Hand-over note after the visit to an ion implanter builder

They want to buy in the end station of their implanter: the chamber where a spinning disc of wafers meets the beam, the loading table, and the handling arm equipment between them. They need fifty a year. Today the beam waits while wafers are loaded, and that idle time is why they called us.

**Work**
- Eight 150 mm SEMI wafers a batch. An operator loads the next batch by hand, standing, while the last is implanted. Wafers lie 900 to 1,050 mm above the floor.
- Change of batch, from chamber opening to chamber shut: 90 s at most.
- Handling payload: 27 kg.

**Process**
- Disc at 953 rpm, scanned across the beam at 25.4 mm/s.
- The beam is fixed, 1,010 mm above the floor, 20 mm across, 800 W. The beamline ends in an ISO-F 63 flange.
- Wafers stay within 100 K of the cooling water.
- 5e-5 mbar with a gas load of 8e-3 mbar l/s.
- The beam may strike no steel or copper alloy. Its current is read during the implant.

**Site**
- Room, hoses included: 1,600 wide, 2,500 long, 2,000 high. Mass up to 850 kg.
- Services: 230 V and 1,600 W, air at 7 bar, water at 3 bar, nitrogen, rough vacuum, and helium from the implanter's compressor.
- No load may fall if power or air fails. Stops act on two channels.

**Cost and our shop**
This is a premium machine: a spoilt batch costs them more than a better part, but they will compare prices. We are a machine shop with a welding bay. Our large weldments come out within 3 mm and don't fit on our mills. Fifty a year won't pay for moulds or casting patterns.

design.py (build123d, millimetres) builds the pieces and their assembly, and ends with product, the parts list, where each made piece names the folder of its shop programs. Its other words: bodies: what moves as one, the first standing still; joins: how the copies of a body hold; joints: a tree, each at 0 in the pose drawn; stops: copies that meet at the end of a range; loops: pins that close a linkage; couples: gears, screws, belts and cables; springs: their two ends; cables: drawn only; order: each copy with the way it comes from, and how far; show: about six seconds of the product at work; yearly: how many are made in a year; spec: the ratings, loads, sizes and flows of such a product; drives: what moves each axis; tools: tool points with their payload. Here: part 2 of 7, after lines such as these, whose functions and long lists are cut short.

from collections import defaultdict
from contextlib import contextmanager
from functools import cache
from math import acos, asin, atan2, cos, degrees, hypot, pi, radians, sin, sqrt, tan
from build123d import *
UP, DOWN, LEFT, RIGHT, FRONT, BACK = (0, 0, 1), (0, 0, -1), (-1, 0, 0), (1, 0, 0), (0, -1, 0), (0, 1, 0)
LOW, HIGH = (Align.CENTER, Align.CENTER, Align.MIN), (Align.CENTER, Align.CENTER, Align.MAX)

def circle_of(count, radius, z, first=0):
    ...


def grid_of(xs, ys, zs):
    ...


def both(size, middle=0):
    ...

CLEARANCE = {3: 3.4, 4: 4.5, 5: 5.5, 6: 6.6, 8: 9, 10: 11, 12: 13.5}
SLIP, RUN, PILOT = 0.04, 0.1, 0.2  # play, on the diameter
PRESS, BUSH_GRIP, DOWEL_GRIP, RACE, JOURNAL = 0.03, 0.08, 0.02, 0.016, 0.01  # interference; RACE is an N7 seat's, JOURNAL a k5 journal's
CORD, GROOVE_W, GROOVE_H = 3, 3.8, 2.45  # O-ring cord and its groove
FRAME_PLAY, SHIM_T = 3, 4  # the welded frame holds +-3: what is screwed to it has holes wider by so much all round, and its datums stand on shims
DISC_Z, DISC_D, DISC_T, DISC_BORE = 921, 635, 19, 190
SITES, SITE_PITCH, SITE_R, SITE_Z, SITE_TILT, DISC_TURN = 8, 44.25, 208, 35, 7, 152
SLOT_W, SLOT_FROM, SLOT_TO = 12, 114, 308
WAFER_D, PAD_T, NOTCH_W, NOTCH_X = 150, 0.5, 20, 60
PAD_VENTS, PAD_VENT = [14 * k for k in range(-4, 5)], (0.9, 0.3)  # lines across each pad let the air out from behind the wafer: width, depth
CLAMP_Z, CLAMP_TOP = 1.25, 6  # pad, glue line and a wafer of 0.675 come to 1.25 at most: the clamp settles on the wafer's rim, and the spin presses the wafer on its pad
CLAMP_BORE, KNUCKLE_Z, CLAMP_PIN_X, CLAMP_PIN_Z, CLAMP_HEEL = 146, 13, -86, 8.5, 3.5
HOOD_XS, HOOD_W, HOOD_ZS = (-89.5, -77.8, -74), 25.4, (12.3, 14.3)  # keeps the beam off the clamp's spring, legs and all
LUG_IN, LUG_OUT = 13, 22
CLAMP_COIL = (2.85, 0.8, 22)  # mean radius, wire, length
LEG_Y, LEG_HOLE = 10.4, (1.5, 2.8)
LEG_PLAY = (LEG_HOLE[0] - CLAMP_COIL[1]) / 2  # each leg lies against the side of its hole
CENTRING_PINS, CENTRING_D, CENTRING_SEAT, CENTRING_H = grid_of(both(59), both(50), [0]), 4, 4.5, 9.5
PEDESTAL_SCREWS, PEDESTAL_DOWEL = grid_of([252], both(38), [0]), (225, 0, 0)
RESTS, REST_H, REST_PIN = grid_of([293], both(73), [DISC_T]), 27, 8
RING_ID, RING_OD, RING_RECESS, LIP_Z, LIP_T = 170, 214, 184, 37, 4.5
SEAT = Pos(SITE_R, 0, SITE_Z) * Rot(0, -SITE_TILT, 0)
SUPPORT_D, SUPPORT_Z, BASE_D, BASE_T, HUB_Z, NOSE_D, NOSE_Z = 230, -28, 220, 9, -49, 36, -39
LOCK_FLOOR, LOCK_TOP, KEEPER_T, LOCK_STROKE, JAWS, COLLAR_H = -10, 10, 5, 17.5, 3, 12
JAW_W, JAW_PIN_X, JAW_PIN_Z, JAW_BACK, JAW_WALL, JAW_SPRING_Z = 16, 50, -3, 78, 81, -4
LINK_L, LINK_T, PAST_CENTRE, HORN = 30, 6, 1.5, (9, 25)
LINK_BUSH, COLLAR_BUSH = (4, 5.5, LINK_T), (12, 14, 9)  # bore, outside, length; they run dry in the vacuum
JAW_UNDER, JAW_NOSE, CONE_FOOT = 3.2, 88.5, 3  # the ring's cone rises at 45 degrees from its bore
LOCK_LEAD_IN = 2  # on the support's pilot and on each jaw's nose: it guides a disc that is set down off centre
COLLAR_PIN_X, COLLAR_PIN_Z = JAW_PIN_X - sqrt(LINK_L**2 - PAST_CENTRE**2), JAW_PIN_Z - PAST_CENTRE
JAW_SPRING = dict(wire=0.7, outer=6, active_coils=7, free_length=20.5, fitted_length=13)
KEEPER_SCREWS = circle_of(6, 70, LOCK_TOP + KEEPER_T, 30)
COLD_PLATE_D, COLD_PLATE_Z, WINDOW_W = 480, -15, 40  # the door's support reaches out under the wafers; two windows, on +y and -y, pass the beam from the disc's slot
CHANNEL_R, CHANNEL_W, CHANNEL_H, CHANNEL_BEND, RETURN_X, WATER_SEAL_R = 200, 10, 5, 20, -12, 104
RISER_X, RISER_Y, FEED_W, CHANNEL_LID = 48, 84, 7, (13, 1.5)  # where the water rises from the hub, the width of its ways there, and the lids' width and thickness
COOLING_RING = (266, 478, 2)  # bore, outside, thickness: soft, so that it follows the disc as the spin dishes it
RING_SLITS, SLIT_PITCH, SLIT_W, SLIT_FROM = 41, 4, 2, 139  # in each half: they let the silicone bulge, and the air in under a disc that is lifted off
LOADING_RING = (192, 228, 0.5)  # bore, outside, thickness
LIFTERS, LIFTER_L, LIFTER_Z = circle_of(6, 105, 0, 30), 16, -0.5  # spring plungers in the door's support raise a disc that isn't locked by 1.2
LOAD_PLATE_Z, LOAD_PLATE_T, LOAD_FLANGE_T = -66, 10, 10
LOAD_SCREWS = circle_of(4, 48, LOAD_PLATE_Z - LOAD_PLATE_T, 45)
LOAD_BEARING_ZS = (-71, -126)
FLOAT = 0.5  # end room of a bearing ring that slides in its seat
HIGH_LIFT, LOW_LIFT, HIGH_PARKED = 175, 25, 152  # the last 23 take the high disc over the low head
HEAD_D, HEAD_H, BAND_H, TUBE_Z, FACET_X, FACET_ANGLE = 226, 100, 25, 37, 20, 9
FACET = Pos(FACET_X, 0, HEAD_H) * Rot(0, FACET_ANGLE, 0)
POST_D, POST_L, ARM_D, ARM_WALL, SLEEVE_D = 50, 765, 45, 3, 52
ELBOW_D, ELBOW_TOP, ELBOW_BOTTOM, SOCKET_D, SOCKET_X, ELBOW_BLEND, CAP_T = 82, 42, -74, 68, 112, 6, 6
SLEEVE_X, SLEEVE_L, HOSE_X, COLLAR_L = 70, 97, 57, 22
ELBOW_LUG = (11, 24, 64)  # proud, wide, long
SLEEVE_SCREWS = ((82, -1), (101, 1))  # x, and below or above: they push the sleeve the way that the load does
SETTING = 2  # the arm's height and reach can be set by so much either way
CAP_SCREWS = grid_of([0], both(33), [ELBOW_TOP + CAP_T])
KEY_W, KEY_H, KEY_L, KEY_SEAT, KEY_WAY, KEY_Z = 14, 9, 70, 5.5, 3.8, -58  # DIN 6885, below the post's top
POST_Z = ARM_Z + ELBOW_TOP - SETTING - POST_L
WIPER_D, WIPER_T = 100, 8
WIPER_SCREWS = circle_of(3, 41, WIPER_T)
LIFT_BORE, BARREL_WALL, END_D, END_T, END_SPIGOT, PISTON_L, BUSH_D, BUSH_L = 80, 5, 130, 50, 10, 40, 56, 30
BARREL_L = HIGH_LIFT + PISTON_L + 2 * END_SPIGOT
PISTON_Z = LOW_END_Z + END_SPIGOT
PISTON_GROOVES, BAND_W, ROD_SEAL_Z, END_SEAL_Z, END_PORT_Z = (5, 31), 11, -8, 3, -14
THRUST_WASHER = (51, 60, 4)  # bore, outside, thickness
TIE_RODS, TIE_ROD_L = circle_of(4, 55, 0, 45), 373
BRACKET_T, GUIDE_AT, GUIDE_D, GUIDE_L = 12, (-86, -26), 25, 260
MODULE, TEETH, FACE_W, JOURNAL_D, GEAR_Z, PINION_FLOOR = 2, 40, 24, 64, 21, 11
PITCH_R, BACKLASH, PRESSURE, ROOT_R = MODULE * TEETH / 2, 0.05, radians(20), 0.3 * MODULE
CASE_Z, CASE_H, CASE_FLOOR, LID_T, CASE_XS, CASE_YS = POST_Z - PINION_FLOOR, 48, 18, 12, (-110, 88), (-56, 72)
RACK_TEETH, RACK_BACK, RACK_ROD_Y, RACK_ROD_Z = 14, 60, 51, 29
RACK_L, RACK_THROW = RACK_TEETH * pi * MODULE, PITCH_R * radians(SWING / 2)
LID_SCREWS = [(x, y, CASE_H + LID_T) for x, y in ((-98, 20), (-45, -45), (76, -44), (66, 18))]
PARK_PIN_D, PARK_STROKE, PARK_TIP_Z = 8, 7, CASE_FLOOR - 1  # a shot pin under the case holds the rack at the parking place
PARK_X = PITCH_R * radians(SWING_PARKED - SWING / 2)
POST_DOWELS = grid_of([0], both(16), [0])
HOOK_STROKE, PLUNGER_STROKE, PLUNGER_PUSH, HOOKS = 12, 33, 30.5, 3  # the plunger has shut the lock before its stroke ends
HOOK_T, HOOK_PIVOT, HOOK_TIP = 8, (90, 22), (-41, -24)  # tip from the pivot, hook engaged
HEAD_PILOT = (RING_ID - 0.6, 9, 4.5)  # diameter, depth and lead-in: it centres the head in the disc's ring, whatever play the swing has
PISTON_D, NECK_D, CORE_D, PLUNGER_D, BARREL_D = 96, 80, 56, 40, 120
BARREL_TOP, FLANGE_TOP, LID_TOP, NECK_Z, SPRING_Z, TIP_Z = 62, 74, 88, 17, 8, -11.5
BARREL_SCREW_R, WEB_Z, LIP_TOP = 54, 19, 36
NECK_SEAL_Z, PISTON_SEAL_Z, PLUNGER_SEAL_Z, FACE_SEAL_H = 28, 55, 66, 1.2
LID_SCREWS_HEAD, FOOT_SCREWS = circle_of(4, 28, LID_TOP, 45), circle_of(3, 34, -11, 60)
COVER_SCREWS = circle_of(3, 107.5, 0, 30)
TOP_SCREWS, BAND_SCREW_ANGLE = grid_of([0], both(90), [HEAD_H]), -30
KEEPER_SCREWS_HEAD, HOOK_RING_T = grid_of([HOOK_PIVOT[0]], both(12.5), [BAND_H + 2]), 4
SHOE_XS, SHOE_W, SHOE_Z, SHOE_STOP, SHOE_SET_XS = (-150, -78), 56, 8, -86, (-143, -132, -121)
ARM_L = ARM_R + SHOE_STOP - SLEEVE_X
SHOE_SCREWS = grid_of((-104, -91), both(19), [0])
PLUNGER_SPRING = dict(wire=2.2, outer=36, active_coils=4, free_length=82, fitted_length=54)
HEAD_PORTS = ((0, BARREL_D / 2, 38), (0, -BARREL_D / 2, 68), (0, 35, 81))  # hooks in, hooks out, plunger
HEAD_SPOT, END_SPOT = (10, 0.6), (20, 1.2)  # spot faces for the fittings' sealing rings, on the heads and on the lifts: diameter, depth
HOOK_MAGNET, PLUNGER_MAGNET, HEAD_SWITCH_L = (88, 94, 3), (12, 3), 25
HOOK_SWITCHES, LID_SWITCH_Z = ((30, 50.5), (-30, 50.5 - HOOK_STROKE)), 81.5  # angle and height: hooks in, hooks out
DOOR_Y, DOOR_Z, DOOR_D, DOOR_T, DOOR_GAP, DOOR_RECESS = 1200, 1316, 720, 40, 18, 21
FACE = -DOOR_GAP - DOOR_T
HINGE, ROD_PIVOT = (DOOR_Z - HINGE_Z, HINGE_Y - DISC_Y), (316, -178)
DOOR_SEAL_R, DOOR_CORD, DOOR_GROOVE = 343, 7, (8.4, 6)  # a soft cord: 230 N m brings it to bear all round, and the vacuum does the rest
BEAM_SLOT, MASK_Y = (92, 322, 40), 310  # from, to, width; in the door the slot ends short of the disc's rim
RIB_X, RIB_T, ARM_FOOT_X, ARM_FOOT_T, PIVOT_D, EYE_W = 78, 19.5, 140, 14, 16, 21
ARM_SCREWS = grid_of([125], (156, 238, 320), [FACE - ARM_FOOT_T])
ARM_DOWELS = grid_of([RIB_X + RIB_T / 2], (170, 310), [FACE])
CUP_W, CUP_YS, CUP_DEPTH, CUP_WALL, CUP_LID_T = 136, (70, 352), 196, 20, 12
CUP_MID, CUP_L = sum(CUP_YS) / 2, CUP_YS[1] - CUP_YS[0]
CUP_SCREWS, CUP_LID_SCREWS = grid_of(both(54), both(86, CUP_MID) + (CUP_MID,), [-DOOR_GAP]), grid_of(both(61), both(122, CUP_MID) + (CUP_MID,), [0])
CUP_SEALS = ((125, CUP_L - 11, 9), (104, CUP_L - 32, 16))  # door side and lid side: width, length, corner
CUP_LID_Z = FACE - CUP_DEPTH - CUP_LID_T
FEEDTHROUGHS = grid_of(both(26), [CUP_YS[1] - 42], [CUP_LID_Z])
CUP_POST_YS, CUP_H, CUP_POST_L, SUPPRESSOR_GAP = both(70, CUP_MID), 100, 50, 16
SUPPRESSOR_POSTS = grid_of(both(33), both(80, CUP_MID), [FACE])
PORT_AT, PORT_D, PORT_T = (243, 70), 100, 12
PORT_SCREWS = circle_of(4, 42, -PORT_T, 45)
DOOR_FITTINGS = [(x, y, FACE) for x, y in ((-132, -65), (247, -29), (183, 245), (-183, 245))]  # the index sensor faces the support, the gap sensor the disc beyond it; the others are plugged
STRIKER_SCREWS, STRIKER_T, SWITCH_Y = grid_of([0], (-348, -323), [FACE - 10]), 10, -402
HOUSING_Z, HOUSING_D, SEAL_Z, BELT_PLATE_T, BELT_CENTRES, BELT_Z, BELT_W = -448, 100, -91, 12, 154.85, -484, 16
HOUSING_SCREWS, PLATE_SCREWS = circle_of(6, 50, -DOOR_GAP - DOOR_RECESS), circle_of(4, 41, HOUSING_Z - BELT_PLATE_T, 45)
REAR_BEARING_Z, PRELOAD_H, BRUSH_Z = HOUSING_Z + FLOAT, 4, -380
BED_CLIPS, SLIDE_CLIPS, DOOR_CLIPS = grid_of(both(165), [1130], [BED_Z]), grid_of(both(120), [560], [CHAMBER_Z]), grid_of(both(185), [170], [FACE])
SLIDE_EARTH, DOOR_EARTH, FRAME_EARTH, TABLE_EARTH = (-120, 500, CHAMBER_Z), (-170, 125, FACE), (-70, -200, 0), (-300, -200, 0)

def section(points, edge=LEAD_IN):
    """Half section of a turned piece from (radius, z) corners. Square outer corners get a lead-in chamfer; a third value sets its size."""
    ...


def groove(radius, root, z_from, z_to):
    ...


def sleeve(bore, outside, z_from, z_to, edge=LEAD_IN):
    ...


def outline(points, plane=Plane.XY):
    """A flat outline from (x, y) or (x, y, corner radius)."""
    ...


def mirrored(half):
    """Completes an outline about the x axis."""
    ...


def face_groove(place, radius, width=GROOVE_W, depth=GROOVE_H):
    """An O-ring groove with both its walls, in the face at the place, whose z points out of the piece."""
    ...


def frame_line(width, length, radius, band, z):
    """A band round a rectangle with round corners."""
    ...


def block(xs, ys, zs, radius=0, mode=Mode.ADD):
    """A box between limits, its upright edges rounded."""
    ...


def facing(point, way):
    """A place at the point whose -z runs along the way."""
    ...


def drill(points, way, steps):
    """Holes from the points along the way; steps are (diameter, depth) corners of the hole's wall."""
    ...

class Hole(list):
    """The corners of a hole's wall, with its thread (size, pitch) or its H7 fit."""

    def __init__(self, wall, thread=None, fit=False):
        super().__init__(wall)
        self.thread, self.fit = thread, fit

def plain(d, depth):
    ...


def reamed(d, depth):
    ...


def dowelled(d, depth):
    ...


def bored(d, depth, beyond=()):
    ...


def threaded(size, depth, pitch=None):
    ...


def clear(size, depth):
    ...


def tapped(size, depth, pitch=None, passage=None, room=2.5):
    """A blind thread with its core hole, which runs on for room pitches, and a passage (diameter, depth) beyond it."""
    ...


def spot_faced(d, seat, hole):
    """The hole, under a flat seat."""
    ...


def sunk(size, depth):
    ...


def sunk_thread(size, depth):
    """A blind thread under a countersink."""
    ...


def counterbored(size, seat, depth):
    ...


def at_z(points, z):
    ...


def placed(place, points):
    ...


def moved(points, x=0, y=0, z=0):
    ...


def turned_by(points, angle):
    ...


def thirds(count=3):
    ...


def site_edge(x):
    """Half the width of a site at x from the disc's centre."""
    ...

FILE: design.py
@cache
def make_pedestal():
    """Seat for a 150 mm SEMI wafer, about the disc's centre."""
    notch = SITE_R + NOTCH_X
    with BuildPart() as p:
        extrude(outline(mirrored([(112, site_edge(112), 2), (205, site_edge(205), 10), (286, 60, 3), (286, NOTCH_W / 2), (notch, NOTCH_W / 2, 6)]), Plane.XY.offset(DISC_T)), 40)
        split(bisect_by=Plane(SEAT), keep=Keep.BOTTOM)
        with Locations(*[SEAT * Pos(CLAMP_PIN_X, side * (LUG_IN + LUG_OUT) / 2, -1) for side in (-1, 1)]):
            Box(9.5, LUG_OUT - LUG_IN, KNUCKLE_Z + 0.5, align=LOW)
        drill([(SEAT * Pos(CLAMP_PIN_X, -LUG_OUT, CLAMP_PIN_Z)).position], BACK, dowelled(4, 2 * LUG_OUT))
        drill([(SEAT * Pos(pin)).position for pin in CENTRING_PINS], tuple(-Plane(SEAT).z_dir), dowelled(CENTRING_D, CENTRING_SEAT + 0.5))
        drill(placed(SEAT, [(CLAMP_PIN_X + CLAMP_COIL[0] - LEG_PLAY, -LEG_Y, 0)]), tuple(-Plane(SEAT).z_dir), plain(*LEG_HOLE))
        drill(at_z(PEDESTAL_SCREWS, DISC_T), UP, tapped(6, 13))
        drill(at_z([PEDESTAL_DOWEL], DISC_T), UP, bored(8, 11))
    return p.part


@cache
def make_pad():
    with BuildPart() as p:
        Cylinder(WAFER_D / 2, PAD_T, align=LOW)
        block((NOTCH_X, WAFER_D), both(NOTCH_W / 2), (0, PAD_T), 6, Mode.SUBTRACT)
        for x in PAD_VENTS:
            block(both(PAD_VENT[0] / 2, x), both(WAFER_D / 2), (PAD_T - PAD_VENT[1], PAD_T), mode=Mode.SUBTRACT)
    return p.part


@cache
def make_centring_pin():
    """Aluminium, as the beam strikes it; it stands through the clamp, so that a wafer cannot ride over it."""
    with BuildPart() as p:
        revolve(section([(0, -CENTRING_SEAT), (CENTRING_D / 2, -CENTRING_SEAT, 0.3), (CENTRING_D / 2, CENTRING_H, 1), (0, CENTRING_H)]), Axis.Z)
    return p.part


@cache
def make_clamp():
    """Ring clamp, about the wafer's centre."""
    heel, top, gap = CLAMP_PIN_X - CLAMP_HEEL, CLAMP_TOP, LUG_OUT + 0.3
    edge = lambda x: site_edge(SITE_R + x * cos(radians(SITE_TILT)) - 1)
    with BuildPart() as p:
        extrude(outline(mirrored([(HOOD_XS[1], gap, 3.2), (heel, gap), (heel, edge(heel)), (0, edge(0), 10), (92, 88, 2), (92, 54, 2), (80, 54, 4)]), Plane.XY.offset(CLAMP_Z)), top - CLAMP_Z)
        for side in (-1, 1):
            block((heel, CLAMP_PIN_X + 5), sorted((side * gap, side * 34)), (top, KNUCKLE_Z))
            block((34, 70), sorted((side * 75, side * 83)), (top, top + 3), 3.9)  # stiffening ribs
        block(HOOD_XS[1:], both(HOOD_W / 2), (top, HOOD_ZS[1]))
        block(HOOD_XS[:2], both(HOOD_W / 2), HOOD_ZS)
        drill([(0, 0, top)], DOWN, plain(CLAMP_BORE, top - CLAMP_Z))
        drill(at_z(CENTRING_PINS, top), DOWN, plain(7, top - CLAMP_Z))
        drill([(HOOD_XS[1], LEG_Y, CLAMP_PIN_Z - CLAMP_COIL[0] + LEG_PLAY)], RIGHT, plain(*LEG_HOLE))
        for side in (-1, 1):
            drill([(CLAMP_PIN_X, side * 34, CLAMP_PIN_Z)], (0, -side, 0), plain(4.1, 34 - gap))
    return p.part


@cache
def make_clamp_pin():
    """Aluminium, as the beam reaches it through the gaps beside the clamp's lugs."""
    with BuildPart() as p:
        revolve(section([(0, 0), (2, 0), (2, 60), (0, 60)], 0.4), Axis.Z)
    return p.part


@cache
def make_clamp_rest():
    with BuildPart() as p:
        pin = (REST_PIN + PRESS) / 2
        revolve(section([(0, -10), (pin, -10), (pin, 0), (8, 0), (8, 6), (4.5, 6), (4.5, REST_H, 1), (0, REST_H)]), Axis.Z)
    return p.part


# ---------------------------------------------------------------- disc support and toggle lock
def lock_housing(rim):
    """A support's hub, with the disc's pilot and the ways for the lock's jaws; rim: its corners from the hub's outside to the edge of the land."""
    pilot, land = (RING_ID - 0.1) / 2, rim[-1][1]
    with BuildPart() as p:
        revolve(section([(0, SUPPORT_Z), (BASE_D / 2, SUPPORT_Z), (BASE_D / 2, SUPPORT_Z - 4), (SUPPORT_D / 2, SUPPORT_Z - 4), *rim, (pilot, land),
                         (pilot, LOCK_TOP, LOCK_LEAD_IN), (30.5, LOCK_TOP), (30.5, LOCK_FLOOR), (0, LOCK_FLOOR)]), Axis.Z)
        for angle in thirds(JAWS):
            with BuildSketch(Plane.XY.rotated((0, 0, angle)).offset(LOCK_FLOOR)):
                with Locations((JAW_WALL / 2, 0)):
                    RectangleRounded(JAW_WALL, JAW_W + 0.1, 3.05)
            with BuildSketch(Plane.XY.rotated((0, 0, angle)).offset(2.9)):
                with Locations((70, 0)):
                    Rectangle(40, JAW_W + 0.1)
            extrude(amount=25, mode=Mode.SUBTRACT)
        drill([(0, 0, LOCK_FLOOR)], DOWN, bored(12 - DOWEL_GRIP, 10))
    return p.part


def water_way(width, z):
    """A band along the channel in the support's +x half: out from one riser, round under the wafers, and in to the other."""
    with BuildSketch() as loop:
        Circle(CHANNEL_R)
        split(bisect_by=Plane.YZ.offset(RISER_X))
        fillet(loop.vertices().group_by(Axis.X)[0], CHANNEL_BEND)
    with BuildSketch() as sketch:
        offset(loop.face(), width / 2, mode=Mode.ADD)
        offset(loop.face(), -width / 2, mode=Mode.SUBTRACT)
        with Locations((RISER_X, 0)):
            Rectangle(2 * width, 2 * RISER_Y, mode=Mode.SUBTRACT)
        with Locations(*grid_of([RISER_X], both(RISER_Y), [0])):
            Circle(width / 2)
    return Pos(0, 0, z) * sketch.face()


@cache
def make_support():
    """The door's disc support: a water-cooled plate under the wafers, round the hub that houses the lock."""
    land, (lid_w, lid_t) = -COOLING_RING[2], CHANNEL_LID
    with BuildPart() as p:
        add(lock_housing([(SUPPORT_D / 2, COLD_PLATE_Z), (COLD_PLATE_D / 2, COLD_PLATE_Z), (COLD_PLATE_D / 2, land)]))
        for side, half in ((1, Rot(0, 0, 0)), (-1, Rot(0, 0, 180))):
            block(both(WINDOW_W / 2), sorted((side * SLOT_FROM, side * SLOT_TO)), (HUB_Z, land), 12, Mode.SUBTRACT)
            extrude(half * water_way(lid_w, land), lid_t, dir=DOWN, mode=Mode.SUBTRACT)
            extrude(half * water_way(CHANNEL_W, land - lid_t), CHANNEL_H, dir=DOWN, mode=Mode.SUBTRACT)
        with BuildSketch(Plane.XY.offset(SUPPORT_Z)):  # water: from the middle to the +x half, across to the -x half, and back beside the middle
            for start, end in (((0, 0), (RISER_X, RISER_Y)), ((RISER_X, -RISER_Y), (-RISER_X, -RISER_Y)), ((-RISER_X, RISER_Y), (RETURN_X, 0))):
                SlotCenterPoint((Vector(start) + Vector(end)) / 2, end, FEED_W)
        extrude(amount=CHANNEL_H, mode=Mode.SUBTRACT)
        drill(grid_of(both(RISER_X), both(RISER_Y), [SUPPORT_Z + CHANNEL_H]), UP, plain(FEED_W - 0.5, land - lid_t - SUPPORT_Z - 2 * CHANNEL_H))
        revolve(sleeve(2 * WATER_SEAL_R - GROOVE_W, 2 * WATER_SEAL_R + GROOVE_W, SUPPORT_Z, SUPPORT_Z + GROOVE_H, 0), Axis.Z, mode=Mode.SUBTRACT)
        drill(at_z(LIFTERS, land), DOWN, tapped(8, LIFTER_L + 0.5))
        drill(at_z(KEEPER_SCREWS, SUPPORT_Z), UP, counterbored(5, 1.6, LOCK_TOP - SUPPORT_Z))  # an O-ring keeps the water from each screw
    return p.part


@cache
def make_channel_lid():
    """It lies on the channel's ledges, is welded all round, and is faced flush with the support."""
    with BuildPart() as p:
        extrude(water_way(CHANNEL_LID[0] - RUN, 0), CHANNEL_LID[1], dir=UP)
    return p.part


@cache
def make_cooling_ring():
    """One half, from window to window. Soft cured silicone, filled to 3 W/mK, with a tack-free face toward the disc."""
    bore, outside, thickness = COOLING_RING
    with BuildPart() as p:
        with BuildSketch():
            Circle(outside / 2)
            Circle(bore / 2, mode=Mode.SUBTRACT)
            split(bisect_by=Plane.YZ.offset(WINDOW_W / 2 + 1))
            with PolarLocations(SLIT_FROM, RING_SLITS, -SLIT_PITCH * (RING_SLITS - 1) / 2, SLIT_PITCH * RING_SLITS):
                Rectangle(outside / 2, SLIT_W, align=(Align.MIN, Align.CENTER), mode=Mode.SUBTRACT)
        extrude(amount=thickness)
    return p.part


@cache
def make_loading_support():
    """The table's disc support, which has no water."""
    with BuildPart() as p:
        add(lock_housing([(SUPPORT_D / 2, -LOADING_RING[2])]))
        drill(at_z(KEEPER_SCREWS, SUPPORT_Z), UP, clear(5, LOCK_TOP - SUPPORT_Z))
    return p.part


@cache
def make_loading_ring():
    """A silicone skin, on which the disc lies at the table."""
    with BuildPart() as p:
        revolve(sleeve(*LOADING_RING[:2], 0, LOADING_RING[2], 0), Axis.Z)
    return p.part


@cache
def make_support_base():
    """Welded on its spindle. The water comes up through the middle and goes back beside it."""
    with BuildPart() as p:
        top, rim, floor = SUPPORT_Z, (BASE_D - RUN) / 2, NOSE_Z + 3
        revolve(section([(0, top), (rim, top), (rim, top - BASE_T), (31, top - BASE_T), (31, HUB_Z), (NOSE_D / 2, HUB_Z), (NOSE_D / 2, floor), (0, floor)]), Axis.Z)
        drill([(0, 0, top)], DOWN, plain(8.1, top - floor))
        drill([(RETURN_X, 0, top)], DOWN, plain(7, top - floor))
        drill(at_z(KEEPER_SCREWS, top), DOWN, threaded(5, BASE_T))
    return p.part


@cache
def make_keeper():
    """Holds the jaws down and stops the collar."""
    with BuildPart() as p:
        with BuildSketch():
            Circle(82)
            Circle(27.4, mode=Mode.SUBTRACT)
            with PolarLocations(47, JAWS):
                SlotOverall(56, LINK_T + 2, mode=Mode.SUBTRACT)
        extrude(amount=KEEPER_T)
        drill(at_z(KEEPER_SCREWS, KEEPER_T), DOWN, sunk(5, KEEPER_T))
    return p.part

@cache
def make_lock_collar():
    """The central ring; the plunger's nose enters its cone."""
    with BuildPart() as p:
        with BuildSketch(Plane.XY.offset(LOCK_FLOOR)):
            Circle(29.5)
        extrude(amount=LOCK_TOP - LOCK_FLOOR - LOCK_STROKE)
        with BuildSketch(Plane.XY.offset(LOCK_FLOOR)) as star:
            with PolarLocations(12.75, JAWS):
                Rectangle(25.5, JAW_W)
            Circle(13)
            fillet([v for v in star.vertices() if hypot(v.X, v.Y) < 14], 3.2)
        extrude(amount=COLLAR_H)
        with BuildSketch(Plane.XY.offset(LOCK_FLOOR)):
            with PolarLocations(27, JAWS):
                SlotOverall(30, LINK_T + 0.3)
        extrude(amount=COLLAR_H, mode=Mode.SUBTRACT)
        drill([(0, 0, LOCK_FLOOR + COLLAR_H)], DOWN, Hole([(20, 0), (COLLAR_BUSH[1], 3), (COLLAR_BUSH[1], COLLAR_H)], fit=True))
        for angle in thirds(JAWS):
            drill(turned_by([(COLLAR_PIN_X, -JAW_W / 2, COLLAR_PIN_Z)], angle), turned_by([BACK], angle)[0], dowelled(4, JAW_W))
    return p.part


@cache
def make_jaw():
    low, top, cone = LOCK_FLOOR + 0.05, LOCK_TOP - 0.05, RING_ID / 2 + JAW_UNDER - CONE_FOOT
    with BuildPart() as p:
        extrude(outline([(JAW_PIN_X - 6, low), (JAW_BACK, low), (JAW_BACK, JAW_UNDER, 2.2), (JAW_NOSE, JAW_UNDER), (JAW_NOSE, top - LOCK_LEAD_IN),
                         (JAW_NOSE - LOCK_LEAD_IN, top), (JAW_PIN_X - 6, top)], Plane.XZ), JAW_W / 2, both=True)
        revolve(section([(cone - 1, JAW_UNDER - 1), (cone + 5, JAW_UNDER - 1), (cone + 5, JAW_UNDER + 5)], 0), Axis.Z, mode=Mode.SUBTRACT)  # the ring's own cone, so that it bears over its whole width
        block((30, JAW_PIN_X + 15), both(LINK_T / 2 + 0.15), (low, top), 3.1, Mode.SUBTRACT)
        block((30, JAW_PIN_X + 27), both(LINK_T / 2 + 0.15), (1, top), 3.1, Mode.SUBTRACT)  # room for the horn
        drill([(JAW_PIN_X, -JAW_W / 2, JAW_PIN_Z)], BACK, dowelled(4, JAW_W))
        drill([(JAW_BACK, 0, JAW_SPRING_Z)], LEFT, plain(6.6, JAW_SPRING["fitted_length"] - JAW_WALL + JAW_BACK))
    return p.part


@cache
def make_link():
    """Toggle link about its jaw pin. Pressed down, the horn trips it back over centre."""
    inner = (COLLAR_PIN_X - JAW_PIN_X, -PAST_CENTRE)
    with BuildPart() as p:
        with BuildSketch() as shape:
            SlotCenterPoint((inner[0] / 2, inner[1] / 2), inner, 9)
            SlotCenterPoint((HORN[0] / 2, HORN[1] / 2), HORN, 6)
            fillet(shape.vertices().sort_by_distance((-1.3, 4.4, 0))[0], 4)
        extrude(amount=LINK_T / 2, both=True)
        drill([(0, 0, LINK_T / 2), (*inner, LINK_T / 2)], DOWN, reamed(LINK_BUSH[1], LINK_T))
    return p.part


def coil(spring):
    with BuildPart() as p:
        revolve(sleeve(spring["outer"] - 2 * spring["wire"], spring["outer"], 0, spring["fitted_length"], 0), Axis.Z)
    return p.part


@cache
def make_jaw_spring():
    return coil(JAW_SPRING)


@cache
def make_loading_shaft():
    nose, journal, seat, end = (NOSE_D - SLIP) / 2, (25 + JOURNAL) / 2, LOAD_BEARING_ZS[0] + 15, LOAD_BEARING_ZS[1] + FLOAT
    with BuildPart() as p:
        revolve(section([(0, NOSE_Z), (nose, NOSE_Z), (nose, HUB_Z), (20, HUB_Z, 0), (20, seat + 1), (15.5, seat + 1), (15.5, seat, 0), (journal, seat), (journal, end), (0, end)]), Axis.Z)
        drill([(0, 0, end)], UP, tapped(8, 20))
    return p.part


@cache
def make_loading_housing():
    """The upper bearing carries the disc; the lower one's outer ring floats."""
    (upper, lower), seat, slip = LOAD_BEARING_ZS, (52 - RACE) / 2, (52 + RACE) / 2
    sole, top = LOAD_PLATE_Z + SHIM_T, LOAD_PLATE_Z + SHIM_T + LOAD_FLANGE_T
    with BuildPart() as p:
        revolve(section([(seat, top), (58, top), (58, sole), (35, sole), (35, lower), (slip, lower), (slip, lower + 15 + FLOAT), (23, lower + 15 + FLOAT), (23, upper),
                         (seat, upper)]), Axis.Z)
        drill(at_z(LOAD_SCREWS, sole), UP, threaded(6, LOAD_FLANGE_T))
    return p.part


@cache
def make_bearing_spacer():
    """Between the inner rings, so that the end screw does not pull through the balls."""
    with BuildPart() as p:
        revolve(sleeve(25 + PILOT, 31, LOAD_BEARING_ZS[1] + 15, LOAD_BEARING_ZS[0]), Axis.Z)
    return p.part


@cache
def make_end_washer():
    with BuildPart() as p:
        revolve(sleeve(CLEARANCE[8], 32, -4, 0), Axis.Z)
    return p.part


# ---------------------------------------------------------------- lift and swing
@cache
def make_post():
    """Through rod of the lift cylinder and shaft of the swing."""
    with BuildPart() as p:
        revolve(sleeve(0, POST_D, 0, POST_L, 0.4), Axis.Z)
        with BuildSketch(Plane.YZ.offset(-POST_D / 2)):
            with Locations((0, POST_L + KEY_Z)):
                SlotOverall(KEY_L, KEY_W, rotation=90)
        extrude(amount=KEY_SEAT, mode=Mode.SUBTRACT)
        drill([(-POST_D / 2, 0, PISTON_Z + PISTON_L / 2 - POST_Z)], RIGHT, dowelled(10, POST_D))
        drill([(0, 0, POST_L)], DOWN, tapped(10, 22))
        drill([(0, 0, 0)], UP, tapped(10, 22))
        drill(POST_DOWELS, UP, dowelled(8, 13))
    return p.part


@cache
def make_cylinder_end():
    """Either end of the lift cylinder; z = 0 is the face on the barrel."""
    bore, spigot, face, floor = POST_D / 2 + 0.15, LIFT_BORE / 2 - 0.05, END_SPIGOT - 0.5, END_SPIGOT - THRUST_WASHER[2]
    with BuildPart() as p:
        revolve(section([(BUSH_D / 2, -END_T), (END_D / 2, -END_T), (END_D / 2, 0), (spigot, 0), *groove(spigot, LIFT_BORE / 2 - GROOVE_H, END_SEAL_Z, END_SEAL_Z + GROOVE_W),
                         (spigot, face, 1), (THRUST_WASHER[1] / 2, face), (THRUST_WASHER[1] / 2, floor), (bore, floor, 1),
                         *groove(bore, POST_D / 2 + GROOVE_H, ROD_SEAL_Z + GROOVE_W, ROD_SEAL_Z), (bore, BUSH_L - END_T), (BUSH_D / 2, BUSH_L - END_T)]), Axis.Z)
        drill(TIE_RODS, DOWN, clear(8, END_T))
        drill([(END_D / 2, 0, END_PORT_Z)], LEFT, spot_faced(*END_SPOT, tapped(10, 10, 1, (5, 33))))
        drill([(33.5, 0, face)], DOWN, plain(4, face - END_PORT_Z))
    return p.part


@cache
def make_thrust_washer():
    """The piston lands on it, and turns on it while the arm swings."""
    bore, outside, thickness = THRUST_WASHER
    with BuildPart() as p:
        revolve(sleeve(bore, outside + BUSH_GRIP, 0, thickness), Axis.Z)
    return p.part


def bush(bore, outside, length):
    """Pressing it in takes about half of its play."""
    with BuildPart() as p:
        revolve(sleeve(bore + RUN, outside + BUSH_GRIP, 0, length), Axis.Z)
    return p.part


@cache
def make_post_bush():
    return bush(POST_D, BUSH_D, BUSH_L)


@cache
def make_guide_bush():
    return bush(GUIDE_D, 32, 40)


@cache
def make_hinge_bush():
    return bush(PIVOT_D, 22, RIB_T)


@cache
def make_lift_barrel():
    with BuildPart() as p:
        revolve(sleeve(LIFT_BORE, LIFT_BORE + 2 * BARREL_WALL, 0, BARREL_L, 1), Axis.Z)
    return p.part


def piston(lift):
    """Its skirt takes up the stroke that this arm doesn't use."""
    length, rim, bore = PISTON_L + HIGH_LIFT - lift, LIFT_BORE / 2 - 0.15, POST_D / 2 + 0.05
    root, band = LIFT_BORE / 2 - GROOVE_H, both(BAND_W / 2, PISTON_L / 2)
    first, second = ((z, z + GROOVE_W) for z in PISTON_GROOVES)
    with BuildPart() as p:
        revolve(section([(bore, 0), (31, 0, 0), (31, 1), (rim, 1), *groove(rim, root, *first), *groove(rim, root, *band), *groove(rim, root, *second), (rim, PISTON_L - 1), (31, PISTON_L - 1),
                         (31, length, 0), *([(27, length), (27, PISTON_L + 30)] if length > PISTON_L else []), (bore, min(length, PISTON_L + 30)),
                         *groove(bore, POST_D / 2 + GROOVE_H, *second[::-1]), *groove(bore, POST_D / 2 + GROOVE_H, *first[::-1])]), Axis.Z)
        drill([(-LIFT_BORE / 2, 0, PISTON_L / 2)], RIGHT, reamed(10, LIFT_BORE))
    return p.part


@cache
def make_high_piston():
    return piston(HIGH_LIFT)


@cache
def make_low_piston():
    return piston(LOW_LIFT)


@cache
def make_wiper_flange():
    with BuildPart() as p:
        revolve(section([(30, 0), (WIPER_D / 2, 0), (WIPER_D / 2, WIPER_T, 2), (POST_D / 2 + 1, WIPER_T), (POST_D / 2 + 1, 5), (30, 5)]), Axis.Z)
        drill(WIPER_SCREWS, DOWN, sunk(5, WIPER_T))
    return p.part


@cache
def make_guide_bracket():
    with BuildPart() as p:
        with BuildSketch():
            Circle(END_D / 2)
            SlotCenterPoint((GUIDE_AT[0] / 2, GUIDE_AT[1] / 2), GUIDE_AT, 50)
            Circle(POST_D / 2 + 1.5, mode=Mode.SUBTRACT)  # keeps the lower bush in
        extrude(amount=BRACKET_T)
        drill(TIE_RODS, UP, clear(8, BRACKET_T))
        drill([(*GUIDE_AT, 0)], UP, reamed(16, BRACKET_T))
    return p.part


@cache
def make_guide_rod():
    """Takes the swing's reaction; z = 0 is its shoulder."""
    with BuildPart() as p:
        revolve(section([(0, -GUIDE_L), (GUIDE_D / 2, -GUIDE_L, 1), (GUIDE_D / 2, 0), (8 - SLIP / 2, 0), (8 - SLIP / 2, BRACKET_T - 0.5), (0, BRACKET_T - 0.5)]), Axis.Z)
        drill([(0, 0, BRACKET_T - 0.5)], DOWN, tapped(8, 20))
    return p.part


@cache
def make_swing_case():
    with BuildPart() as p:
        block(CASE_XS, CASE_YS, (0, CASE_H), 6)
        with BuildSketch(Plane.XY.offset(CASE_FLOOR)):
            Circle(PITCH_R + 4)
            with Locations((0, (RACK_BACK + 0.1 + 34) / 2)):
                RectangleRounded(2 * (RACK_THROW + RACK_L / 2 + 6), RACK_BACK + 0.1 - 34, 5.2)
        extrude(amount=CASE_H, mode=Mode.SUBTRACT)
        drill([(0, 0, CASE_FLOOR)], DOWN, bored(JOURNAL_D + 6, CASE_FLOOR))
        drill([(*GUIDE_AT, CASE_H)], DOWN, bored(32, 40, [(GUIDE_D + 3, 40), (GUIDE_D + 3, CASE_H)]))
        drill(at_z(LID_SCREWS, CASE_H), DOWN, tapped(6, 12))
        drill([(CASE_XS[1], RACK_ROD_Y, RACK_ROD_Z)], LEFT, tapped(30, 16, 1.5))
        drill([(CASE_XS[0], RACK_ROD_Y, RACK_ROD_Z)], RIGHT, Hole([*plain(13, 16), (12, 16), (12, 36)], (12, 1)))  # for the shock absorber
        drill([(0, RACK_ROD_Y, 0)], UP, threaded(16, CASE_FLOOR, 1.5))  # for the park pin
    return p.part


@cache
def make_swing_lid():
    with BuildPart() as p:
        block(CASE_XS, CASE_YS, (0, LID_T), 6)
        drill([(0, 0, 0)], UP, bored(JOURNAL_D + 6, LID_T))
        drill([(*GUIDE_AT, 0)], UP, plain(GUIDE_D + 3, LID_T))
        drill(at_z(LID_SCREWS, LID_T), DOWN, counterbored(6, 6, LID_T))
    return p.part


@cache
def make_pinion_bush():
    with BuildPart() as p:
        bore, seat = (JOURNAL_D + RUN) / 2, (JOURNAL_D + 6 + BUSH_GRIP) / 2
        revolve(section([(bore, -LID_T), (seat, -LID_T), (seat, 0), (37, 0), (37, 2.9), (bore, 2.9, 1)]), Axis.Z)
    return p.part


def gear_outline():
    """Involute teeth, one on +x."""
    base, root, tip = PITCH_R * cos(PRESSURE), PITCH_R - 1.25 * MODULE, PITCH_R + MODULE
    roll = lambda r: tan(acos(min(base / r, 1))) - acos(min(base / r, 1))
    half = lambda r: (pi * MODULE / 2 - BACKLASH) / (2 * PITCH_R) + roll(PITCH_R) - roll(r)
    point = lambda r, angle: (r * cos(angle), r * sin(angle))
    with BuildSketch() as sketch:
        with BuildLine():
            for k in range(TEETH):
                middle, step = 2 * pi * k / TEETH, 2 * pi / TEETH
                for side in (-1, 1):
                    ThreePointArc(*[point(r, middle + side * half(r)) for r in (root, PITCH_R, tip)])
                ThreePointArc(*[point(tip, middle + side * half(tip)) for side in (-1, 0, 1)])
                ThreePointArc(point(root, middle + half(root)), point(root, middle + step / 2), point(root, middle + step - half(root)))
        make_face()
        fillet([v for v in sketch.vertices() if hypot(v.X, v.Y) < root + 0.01], ROOT_R)
    return sketch.face()


@cache
def make_pinion():
    """A cup on the foot of the post; z = 0 is the underside of the swing case."""
    with BuildPart() as p:
        bore = (POST_D + RUN + SLIP) / 2
        revolve(section([(0, 3), (JOURNAL_D / 2, 3), (JOURNAL_D / 2, CASE_H + LID_T), (bore, CASE_H + LID_T), (bore, PINION_FLOOR), (0, PINION_FLOOR)]), Axis.Z)
        extrude(Pos(0, 0, GEAR_Z) * (gear_outline() - Face(Wire.make_circle(bore + 2))), FACE_W, dir=UP)
        drill([(0, 0, 3)], UP, clear(10, PINION_FLOOR - 3))
        drill(at_z(POST_DOWELS, 3), UP, reamed(8, PINION_FLOOR - 3))
    return p.part


def rack(park_x):
    """In the swing case's frame, at mid stroke; the park pin rises into the hole underneath."""
    pitch = pi * MODULE
    flank = lambda depth: pitch / 4 + BACKLASH / 2 - depth * tan(PRESSURE)  # half a gap, this far behind the pitch line
    teeth = [(pitch * k + side * flank(depth), PITCH_R + depth, ROOT_R)[: 3 if depth > 0 else 2] for k in range(1 - RACK_TEETH // 2, RACK_TEETH // 2)
             for side, depth in ((-1, -MODULE), (-1, 1.25 * MODULE), (1, 1.25 * MODULE), (1, -MODULE))]
    with BuildPart() as p:
        extrude(outline([(-RACK_L / 2, RACK_BACK), (-RACK_L / 2, PITCH_R - MODULE), *teeth, (RACK_L / 2, PITCH_R - MODULE), (RACK_L / 2, RACK_BACK)], Plane.XY.offset(CASE_FLOOR + 0.05)),
              CASE_H - CASE_FLOOR - 0.1)
        drill([(RACK_L / 2, RACK_ROD_Y, RACK_ROD_Z)], LEFT, tapped(10, 18))
        drill([(park_x, RACK_ROD_Y, CASE_FLOOR + 0.05)], UP, Hole([(PARK_PIN_D + 2, 0), (PARK_PIN_D + RUN, 0.95), (PARK_PIN_D + RUN, PARK_STROKE)]))
    return p.part


@cache
def make_rack():
    return rack(-PARK_X)


@cache
def make_high_rack():
    return rack(PARK_X)


# ---------------------------------------------------------------- arm
def elbow_lug():
    """Backs the keyway; it blends into the barrel at its sides and underneath."""
    (proud, width, length), radius = ELBOW_LUG, ELBOW_D / 2
    foot = ELBOW_TOP - length
    with BuildPart() as p:
        with BuildSketch(Plane.XY.offset(foot - ELBOW_BLEND)) as plan:
            Circle(radius)
            Rectangle(radius + proud, width, align=(Align.MAX, Align.CENTER))
            fillet([v for v in plan.vertices() if -radius < v.X < 0], ELBOW_BLEND)
        extrude(amount=length + ELBOW_BLEND)
        revolve(outline([(radius, ELBOW_BOTTOM), (2 * radius, ELBOW_BOTTOM), (2 * radius, foot), (radius, foot, ELBOW_BLEND)], Plane.XZ), Axis.Z, mode=Mode.SUBTRACT)
    return p.part


@cache
def make_elbow():
    """About the crossing of post and arm; the arm leaves along +x."""
    with BuildPart() as p:
        with Locations((0, 0, ELBOW_BOTTOM)):
            Cylinder(ELBOW_D / 2, ELBOW_TOP - ELBOW_BOTTOM, align=LOW)
        with Locations(Plane.YZ):
            Cylinder(SOCKET_D / 2, SOCKET_X, align=LOW)
        fillet(p.edges().filter_by(GeomType.BSPLINE), ELBOW_BLEND)
        add(elbow_lug())
        drill([(0, 0, ELBOW_BOTTOM)], UP, bored(POST_D + SLIP, ELBOW_TOP - ELBOW_BOTTOM))
        block((-POST_D / 2 - KEY_WAY, 0), both(KEY_W / 2), (ELBOW_BOTTOM, ELBOW_TOP), mode=Mode.SUBTRACT)
        seat = SOCKET_X - SLEEVE_X + SETTING
        drill([(SOCKET_X, 0, 0)], LEFT, bored(SLEEVE_D, seat, [(38, seat), (38, SOCKET_X - 42)]))
        drill([(HOSE_X, 0, ELBOW_TOP)], DOWN, tapped(20, ELBOW_TOP - 15, 1.5))
        for x, side in SLEEVE_SCREWS:
            drill([(x, 0, side * SOCKET_D / 2)], (0, 0, -side), threaded(8, 12))
        drill(at_z(CAP_SCREWS, ELBOW_TOP), DOWN, tapped(6, 16))
    return p.part


@cache
def make_elbow_cap():
    with BuildPart() as p:
        revolve(section([(5.5, 0), (ELBOW_D / 2, 0), (ELBOW_D / 2, CAP_T, 1.5), (5.5, CAP_T)]), Axis.Z)
        drill(at_z(CAP_SCREWS, 0), UP, clear(6, CAP_T))
    return p.part


@cache
def make_arm_tube():
    with BuildPart() as p:
        revolve(sleeve(ARM_D - 2 * ARM_WALL, ARM_D, 0, ARM_L, 0), Axis.Z)
    return p.part


@cache
def make_arm_sleeve():
    with BuildPart() as p:
        revolve(sleeve(ARM_D + 0.15, SLEEVE_D - SLIP, 0, SLEEVE_L), Axis.Z)
    return p.part


@cache
def make_reach_collar():
    """Keeps the arm's length once it is set."""
    with BuildPart() as p:
        revolve(section([(SLEEVE_D / 2 + 0.05, 0), (33, 0, 1), *groove(33, 31, 3, 6), (33, COLLAR_L, 3), (SLEEVE_D / 2 + 0.05, COLLAR_L)]), Axis.Z)
        drill([(33, 0, 13)], LEFT, threaded(6, 10))
    return p.part


def shoe_outline(grow, z_from, x):
    radius = SHOE_W / 2 + grow
    with BuildSketch() as sketch:
        with Locations((0, TUBE_Z)):
            Circle(radius)
            Rectangle(2 * radius, TUBE_Z - z_from, align=(Align.CENTER, Align.MAX))
    return Plane.YZ.offset(x) * sketch.face()


@cache
def make_arm_shoe():
    """Joins the tube to the head, in the head's frame."""
    with BuildPart() as p:
        extrude(shoe_outline(0, SHOE_Z, SHOE_XS[0]), SHOE_XS[1] - SHOE_XS[0])
        seat = SHOE_STOP - SHOE_XS[0]
        drill([(SHOE_XS[0], 0, TUBE_Z)], RIGHT, bored(ARM_D + 0.15, seat, [(40, seat), (40, SHOE_XS[1] - SHOE_XS[0])]))
        drill(at_z(SHOE_SCREWS, SHOE_Z), UP, tapped(5, 9.5))
        drill(grid_of(SHOE_SET_XS, [0], [SHOE_Z]), UP, threaded(6, 10))
    return p.part


# ---------------------------------------------------------------- pickup head
def at_hooks(points):
    return [p for angle in thirds(HOOKS) for p in turned_by(points, angle)]


@cache
def make_head_base():
    """Its rim is the head's bright band."""
    pilot, (depth, lead) = HEAD_PILOT[0] / 2, HEAD_PILOT[1:]
    with BuildPart() as p:
        revolve(section([(66, -depth), (pilot - lead, -depth), (pilot, lead - depth), (pilot, 0), (HEAD_D / 2, 0), (HEAD_D / 2, BAND_H), (NECK_D / 2 + 1, BAND_H), (NECK_D / 2 + 1, WEB_Z),
                         (66, WEB_Z)]), Axis.Z)
        with BuildSketch(Plane.XY.offset(-depth)):
            with PolarLocations(82, HOOKS):
                RectangleRounded(40, HOOK_T + 0.3, 3.1)
        extrude(amount=BAND_H + depth, mode=Mode.SUBTRACT)
        with BuildSketch(Plane.XY.offset(HOOK_PIVOT[1] - 3)):
            with PolarLocations(HOOK_PIVOT[0], HOOKS):
                SlotCenterToCenter(50, 6.04, rotation=90)  # cradles, long enough to slide the hook pins in
        extrude(amount=6, mode=Mode.SUBTRACT)
        block((-HEAD_D, SHOE_XS[1] + 6), both(SHOE_W / 2 + 0.05), (SHOE_Z, BAND_H), 5.5, Mode.SUBTRACT)
        drill(circle_of(6, BARREL_SCREW_R, WEB_Z), UP, sunk(5, BAND_H - WEB_Z))
        drill(SHOE_SCREWS, UP, sunk(5, SHOE_Z))
        drill(COVER_SCREWS, UP, counterbored(4, 12, BAND_H))
        drill(at_hooks(at_z(KEEPER_SCREWS_HEAD, HOOK_PIVOT[1] - 3)), DOWN, tapped(4, 10))
        drill(turned_by([(HEAD_D / 2, 0, BAND_H / 2)], BAND_SCREW_ANGLE), *turned_by([LEFT], BAND_SCREW_ANGLE), tapped(6, 8))
    return p.part


@cache
def make_head_cover():
    with BuildPart() as p:
        revolve(section([(0, HEAD_H), (HEAD_D / 2, HEAD_H, 1), (HEAD_D / 2, BAND_H), (103, BAND_H), (103, 80), (66, 80), (66, LID_TOP + 1.5), (0, LID_TOP + 1.5)]), Axis.Z)
        split(bisect_by=Plane(FACET), keep=Keep.BOTTOM)
        extrude(shoe_outline(0.5, BAND_H - 1, -HEAD_D / 2), 20, mode=Mode.SUBTRACT)
        drill(at_z(COVER_SCREWS, BAND_H), UP, tapped(4, 10))
        drill(TOP_SCREWS, DOWN, sunk_thread(3, 10))
    return p.part


@cache
def make_hook_barrel():
    lip = NECK_D / 2 + 0.05
    with BuildPart() as p:
        revolve(section([(lip, BAND_H, 1), (BARREL_D / 2, BAND_H), (BARREL_D / 2, BARREL_TOP), (50.4, BARREL_TOP, 0), (50.4, BARREL_TOP - FACE_SEAL_H), (PISTON_D / 2, BARREL_TOP - FACE_SEAL_H),
                         (PISTON_D / 2, LIP_TOP), (lip, LIP_TOP, 1), *groove(lip, NECK_D / 2 + GROOVE_H, NECK_SEAL_Z + GROOVE_W, NECK_SEAL_Z)]), Axis.Z)
        drill(circle_of(6, BARREL_SCREW_R, BAND_H), UP, tapped(5, 12))
        drill(circle_of(6, BARREL_SCREW_R, BARREL_TOP), DOWN, tapped(5, 12))
        drill([HEAD_PORTS[0]], FRONT, spot_faced(*HEAD_SPOT, tapped(5, 6, passage=(2.5, 12.5))))
        for angle, z in HOOK_SWITCHES:  # blind: the switches see the piston's magnet through the wall
            drill(turned_by([(BARREL_D / 2, 0, z)], angle), turned_by([LEFT], angle)[0], tapped(5, 6))
    return p.part


@cache
def make_plunger_barrel():
    """Closes the hook barrel; the hook piston slides on its outside."""
    with BuildPart() as p:
        revolve(section([(11.05, 0), (CORE_D / 2, 0, 1), (CORE_D / 2, BARREL_TOP), (BARREL_D / 2, BARREL_TOP), (BARREL_D / 2, FLANGE_TOP), (PLUNGER_D / 2, FLANGE_TOP, 1),
                         (PLUNGER_D / 2, SPRING_Z), (11.05, SPRING_Z)]), Axis.Z)
        drill(circle_of(6, BARREL_SCREW_R, FLANGE_TOP), DOWN, counterbored(5, 5.5, FLANGE_TOP - BARREL_TOP))
        drill(at_z(LID_SCREWS_HEAD, FLANGE_TOP), DOWN, tapped(4, 7.5))
        drill([HEAD_PORTS[1]], BACK, spot_faced(*HEAD_SPOT, tapped(5, 6, passage=(2.5, 20.5))))
        drill([(0, -40, BARREL_TOP)], UP, plain(3, HEAD_PORTS[1][2] - BARREL_TOP))
        drill([(15.5, 0, 0)], UP, plain(2.5, SPRING_Z))  # vents the spring room
    return p.part


@cache
def make_plunger_lid():
    with BuildPart() as p:
        revolve(section([(0, FLANGE_TOP + FACE_SEAL_H), (23, FLANGE_TOP + FACE_SEAL_H), (23, FLANGE_TOP, 0), (35, FLANGE_TOP), (35, LID_TOP), (0, LID_TOP)]), Axis.Z)
        drill(LID_SCREWS_HEAD, DOWN, counterbored(4, 4, LID_TOP - FLANGE_TOP))
        drill([HEAD_PORTS[2]], FRONT, spot_faced(*HEAD_SPOT, tapped(5, 6, passage=(2.5, 22.5))))
        drill([(35, 0, LID_SWITCH_Z)], LEFT, spot_faced(CLEARANCE[5], 12, tapped(5, 10)))  # blind, for the plunger's switch
        drill([(0, 13, FLANGE_TOP)], UP, plain(3, HEAD_PORTS[2][2] - FLANGE_TOP))
    return p.part


@cache
def make_hook_piston():
    bore, rim, neck, seal = CORE_D / 2 + 0.05, PISTON_D / 2 - 0.1, NECK_D / 2, (PISTON_SEAL_Z, PISTON_SEAL_Z + GROOVE_W)
    with BuildPart() as p:
        revolve(section([(bore, NECK_Z), (neck, NECK_Z, 1), (neck, LIP_TOP + HOOK_STROKE), (44, LIP_TOP + HOOK_STROKE), (44, 52), (rim, 52), *groove(rim, PISTON_D / 2 - GROOVE_H, *seal),
                         (rim, BARREL_TOP - 1), (36, BARREL_TOP - 1), (36, BARREL_TOP, 0), (bore, BARREL_TOP, 1), *groove(bore, CORE_D / 2 + GROOVE_H, seal[1] - 4, seal[0] - 4)]), Axis.Z)
        drill(at_z(FOOT_SCREWS, NECK_Z), UP, tapped(4, 11))
    return p.part


@cache
def make_release_foot():
    """Its cone presses the lock's horns down and outward; the groove between it and the hook ring swings the hooks."""
    top = NECK_Z - HOOK_RING_T
    with BuildPart() as p:
        bore, z = CORE_D / 2 + 0.5, FOOT_SCREWS[0][2]
        revolve(section([(bore, z), (55, z), (63, z + 3), (63, z + 5), (53, z + 5), (53, top - 6, 0), (40, top - 6), (40, top), (bore, top)]), Axis.Z)
        drill(FOOT_SCREWS, UP, counterbored(4, 16, top - z))
    return p.part


@cache
def make_hook_ring():
    with BuildPart() as p:
        revolve(sleeve(CORE_D + 1, 106, 0, HOOK_RING_T, 0), Axis.Z)
        drill(at_z(FOOT_SCREWS, 0), UP, clear(4, HOOK_RING_T))
    return p.part


@cache
def make_plunger():
    """Piston, rod and nose cone; the nose is hollow for the lock's guide pin."""
    rim, under, top, magnet = PLUNGER_D / 2 - 0.1, SPRING_Z + PLUNGER_SPRING["fitted_length"], FLANGE_TOP + FACE_SEAL_H, (PLUNGER_MAGNET[0] + RUN) / 2
    with BuildPart() as p:
        revolve(section([(0, TIP_Z + 21), (6.5, TIP_Z + 21), (6.5, TIP_Z), (8, TIP_Z), (11, TIP_Z + 3), (11, SPRING_Z + PLUNGER_STROKE), (14, SPRING_Z + PLUNGER_STROKE), (14, under), (rim, under),
                         *groove(rim, PLUNGER_D / 2 - GROOVE_H, PLUNGER_SEAL_Z, PLUNGER_SEAL_Z + GROOVE_W), (rim, FLANGE_TOP), (8, FLANGE_TOP), (8, top, 0),
                         (magnet, top, 0), (magnet, top - PLUNGER_MAGNET[1] - 0.1), (0, top - PLUNGER_MAGNET[1] - 0.1)]), Axis.Z)
    return p.part


@cache
def make_plunger_spring():
    return coil(PLUNGER_SPRING)


@cache
def make_hook():
    """About its pivot, engaged. The toe lies inboard of the pivot, so the disc's weight keeps it shut."""
    x, y = HOOK_TIP
    with BuildPart() as p:
        with BuildSketch():
            add(outline([(5.5, 6, 5), (-6, 6, 5), (-19, -12, 6), (-28, -18.9, 6), (x, y + 1.7), (x, y - 1.7), (-27, -23.8, 4), (-13, -18, 3.2), (-13, -32.5, 3), (0.5, -32.5, 1), (0.5, -28.3),
                         (-6, -28.3, 1.6), (-6, -18, 6), (5.5, -7, 6)]))
            with Locations(HOOK_TIP):
                Circle(2.96)
        extrude(amount=HOOK_T / 2, both=True)
        drill([(0, 0, HOOK_T / 2)], DOWN, reamed(6.03, HOOK_T))
    return p.part


@cache
def make_pin_keeper():
    x = HOOK_PIVOT[0]
    with BuildPart() as p:
        extrude(outline(mirrored([(x - 27, 19, 3), (x + 8, 19, 3), (x + 8, 5, 1), (x - 21, 5, 2)])), 2)
        drill(at_z(KEEPER_SCREWS_HEAD, 0), UP, clear(4, 2))
    return p.part


# ---------------------------------------------------------------- door
def beam_slot(z_from, z_to, y_from=BEAM_SLOT[0], y_to=BEAM_SLOT[1]):
    block(both(BEAM_SLOT[2] / 2), (y_from, y_to), (z_from, z_to), 12, Mode.SUBTRACT)

@cache
def make_door():
    inner, recess = -DOOR_GAP, -DOOR_GAP - DOOR_RECESS
    with BuildPart() as p:
        revolve(section([(34, FACE + 3, 0), (44, FACE + 3), (44, FACE), (DOOR_D / 2, FACE, 4), (DOOR_D / 2, inner, 1), (SUPPORT_D / 2 + 3, inner), (SUPPORT_D / 2 + 3, recess),
              (34, recess, 0)]), Axis.Z)
        face_groove(Pos(0, 0, inner), DOOR_SEAL_R, *DOOR_GROOVE)
        face_groove(facing((0, 0, FACE), UP), 57.5)
        face_groove(facing((*PORT_AT, FACE), UP), 34)
        beam_slot(FACE, inner, y_to=MASK_Y)
        drill(HOUSING_SCREWS, DOWN, counterbored(6, 6.5, DOOR_T - DOOR_RECESS))
        drill([(*PORT_AT, FACE)], UP, plain(56, DOOR_T))
        drill(at_z(moved(PORT_SCREWS, *PORT_AT), FACE), UP, tapped(6, 15))
        drill(CUP_SCREWS, DOWN, counterbored(6, 22, DOOR_T))
        drill(SUPPRESSOR_POSTS, UP, tapped(4, 10))
        drill([(side * x, y, FACE) for side in (-1, 1) for x, y, _ in ARM_SCREWS], UP, tapped(10, 20))
        drill([(side * x, y, z) for side in (-1, 1) for x, y, z in ARM_DOWELS], UP, dowelled(8, 10))
        drill(at_z(STRIKER_SCREWS, FACE), UP, tapped(8, 15))
        drill(DOOR_FITTINGS, UP, tapped(10, 10, 1, (6, DOOR_T)))
        drill(DOOR_CLIPS, UP, tapped(6, 14))
        drill([DOOR_EARTH], UP, tapped(5, 12))
    return p.part


@cache
def make_port_cover():
    with BuildPart() as p:
        revolve(section([(0, 0), (PORT_D / 2, 0), (PORT_D / 2, -PORT_T, 2), (0, -PORT_T)]), Axis.Z)
        drill(PORT_SCREWS, UP, counterbored(6, 6, PORT_T))
    return p.part


@cache
def make_striker():
    """The flag of the door-shut switch."""
    with BuildPart() as p:
        block(both(12), (SWITCH_Y + 17, STRIKER_SCREWS[1][1] + 18), (FACE - STRIKER_T, FACE), 11)
        drill(STRIKER_SCREWS, UP, clear(8, STRIKER_T))
    return p.part


def hinge_arm(side):
    """Rib from the door to its hinge, with the cylinder's pivot at the knee."""
    (hinge_y, hinge_z), (knee_y, knee_z) = HINGE, ROD_PIVOT
    profile = [(140, FACE), (140, FACE - 45, 15), (knee_y + 4, knee_z - 33, 26), (hinge_y + 48, hinge_z - 4, 24), (hinge_y + 4, hinge_z + 36, 24), (385, FACE - 12, 30), (340, FACE)]
    with BuildPart() as p:
        extrude(outline(profile, Plane.YZ.offset(RIB_X)), RIB_T)
        block((RIB_X + RIB_T, ARM_FOOT_X), (140, 340), (FACE - ARM_FOOT_T, FACE))
        drill([(RIB_X + RIB_T, *HINGE)], LEFT, bored(22, RIB_T))
        drill([(RIB_X + RIB_T, *ROD_PIVOT)], LEFT, threaded(12, RIB_T))
        drill(ARM_SCREWS, UP, clear(10, ARM_FOOT_T))
        drill(ARM_DOWELS, DOWN, reamed(8, 11))
        if side < 0:
            mirror(about=Plane.YZ, mode=Mode.REPLACE)
    return p.part


@cache
def make_right_hinge_arm():
    return hinge_arm(1)


@cache
def make_left_hinge_arm():
    return hinge_arm(-1)


@cache
def make_faraday_housing():
    with BuildPart() as p:
        block(both(CUP_W / 2), CUP_YS, (FACE - CUP_DEPTH, FACE), 6)
        block(both(CUP_W / 2 - CUP_WALL), (CUP_YS[0] + CUP_WALL, CUP_YS[1] - CUP_WALL), (FACE - CUP_DEPTH, FACE), 12, Mode.SUBTRACT)
        extrude(frame_line(*CUP_SEALS[0], GROOVE_W, FACE), GROOVE_H, dir=DOWN, mode=Mode.SUBTRACT)
        extrude(frame_line(*CUP_SEALS[1], GROOVE_W, FACE - CUP_DEPTH), GROOVE_H, dir=UP, mode=Mode.SUBTRACT)
        drill(at_z(CUP_SCREWS, FACE), DOWN, tapped(6, 15))
        drill(at_z(CUP_LID_SCREWS, FACE - CUP_DEPTH), UP, tapped(5, 12))
    return p.part


@cache
def make_faraday_lid():
    with BuildPart() as p:
        block(both(CUP_W / 2), CUP_YS, (CUP_LID_Z, CUP_LID_Z + CUP_LID_T), 6)
        drill(at_z(CUP_LID_SCREWS, CUP_LID_Z), UP, counterbored(5, 5.5, CUP_LID_T))
        drill(grid_of([0], CUP_POST_YS, [CUP_LID_Z + CUP_LID_T]), DOWN, tapped(4, 8))
        drill(FEEDTHROUGHS, UP, threaded(10, CUP_LID_T, 1))
    return p.part


@cache
def make_faraday_cup():
    with BuildPart() as p:
        block(both(35), both(115, CUP_MID), (0, CUP_H), 15)
        block(both(30), both(110, CUP_MID), (6, CUP_H), 10.5, Mode.SUBTRACT)
        drill(grid_of([0], CUP_POST_YS, [0]), UP, clear(4, 6))
    return p.part


@cache
def make_suppressor():
    """Turns secondary electrons back into the cup."""
    with BuildPart() as p:
        block(both(42), both(117, CUP_MID), (0, 4), 10)
        block(both(22), both(111, CUP_MID), (0, 4), 10, Mode.SUBTRACT)
        drill(at_z(SUPPRESSOR_POSTS, 0), UP, clear(4, 4))
    return p.part


# ---------------------------------------------------------------- spindle drive
@cache
def make_spindle_housing():
    """The rear bearing's outer ring slides on a spring, so the preload stays as the housing warms."""
    seat, small, large = REAR_BEARING_Z + 16 + PRELOAD_H, (62 + RACE) / 2, (72 - RACE) / 2
    with BuildPart() as p:
        revolve(section([(40, FACE + 3), (44 - PILOT / 2, FACE + 3), (44 - PILOT / 2, FACE), (64, FACE), (64, FACE - 40, 3), (HOUSING_D / 2, FACE - 54), (HOUSING_D / 2, HOUSING_Z), (small, HOUSING_Z),
                         (small, seat), (25, seat), (25, SEAL_Z - 17), (large, SEAL_Z - 17), (large, SEAL_Z), (40, SEAL_Z)]), Axis.Z)
        drill(at_z(HOUSING_SCREWS, FACE), DOWN, tapped(6, 16))
        drill(at_z(PLATE_SCREWS, HOUSING_Z), UP, tapped(6, 16))
        drill([(0, HOUSING_D / 2, BRUSH_Z)], FRONT, tapped(10, 10, 1, (6, 27)))
    return p.part
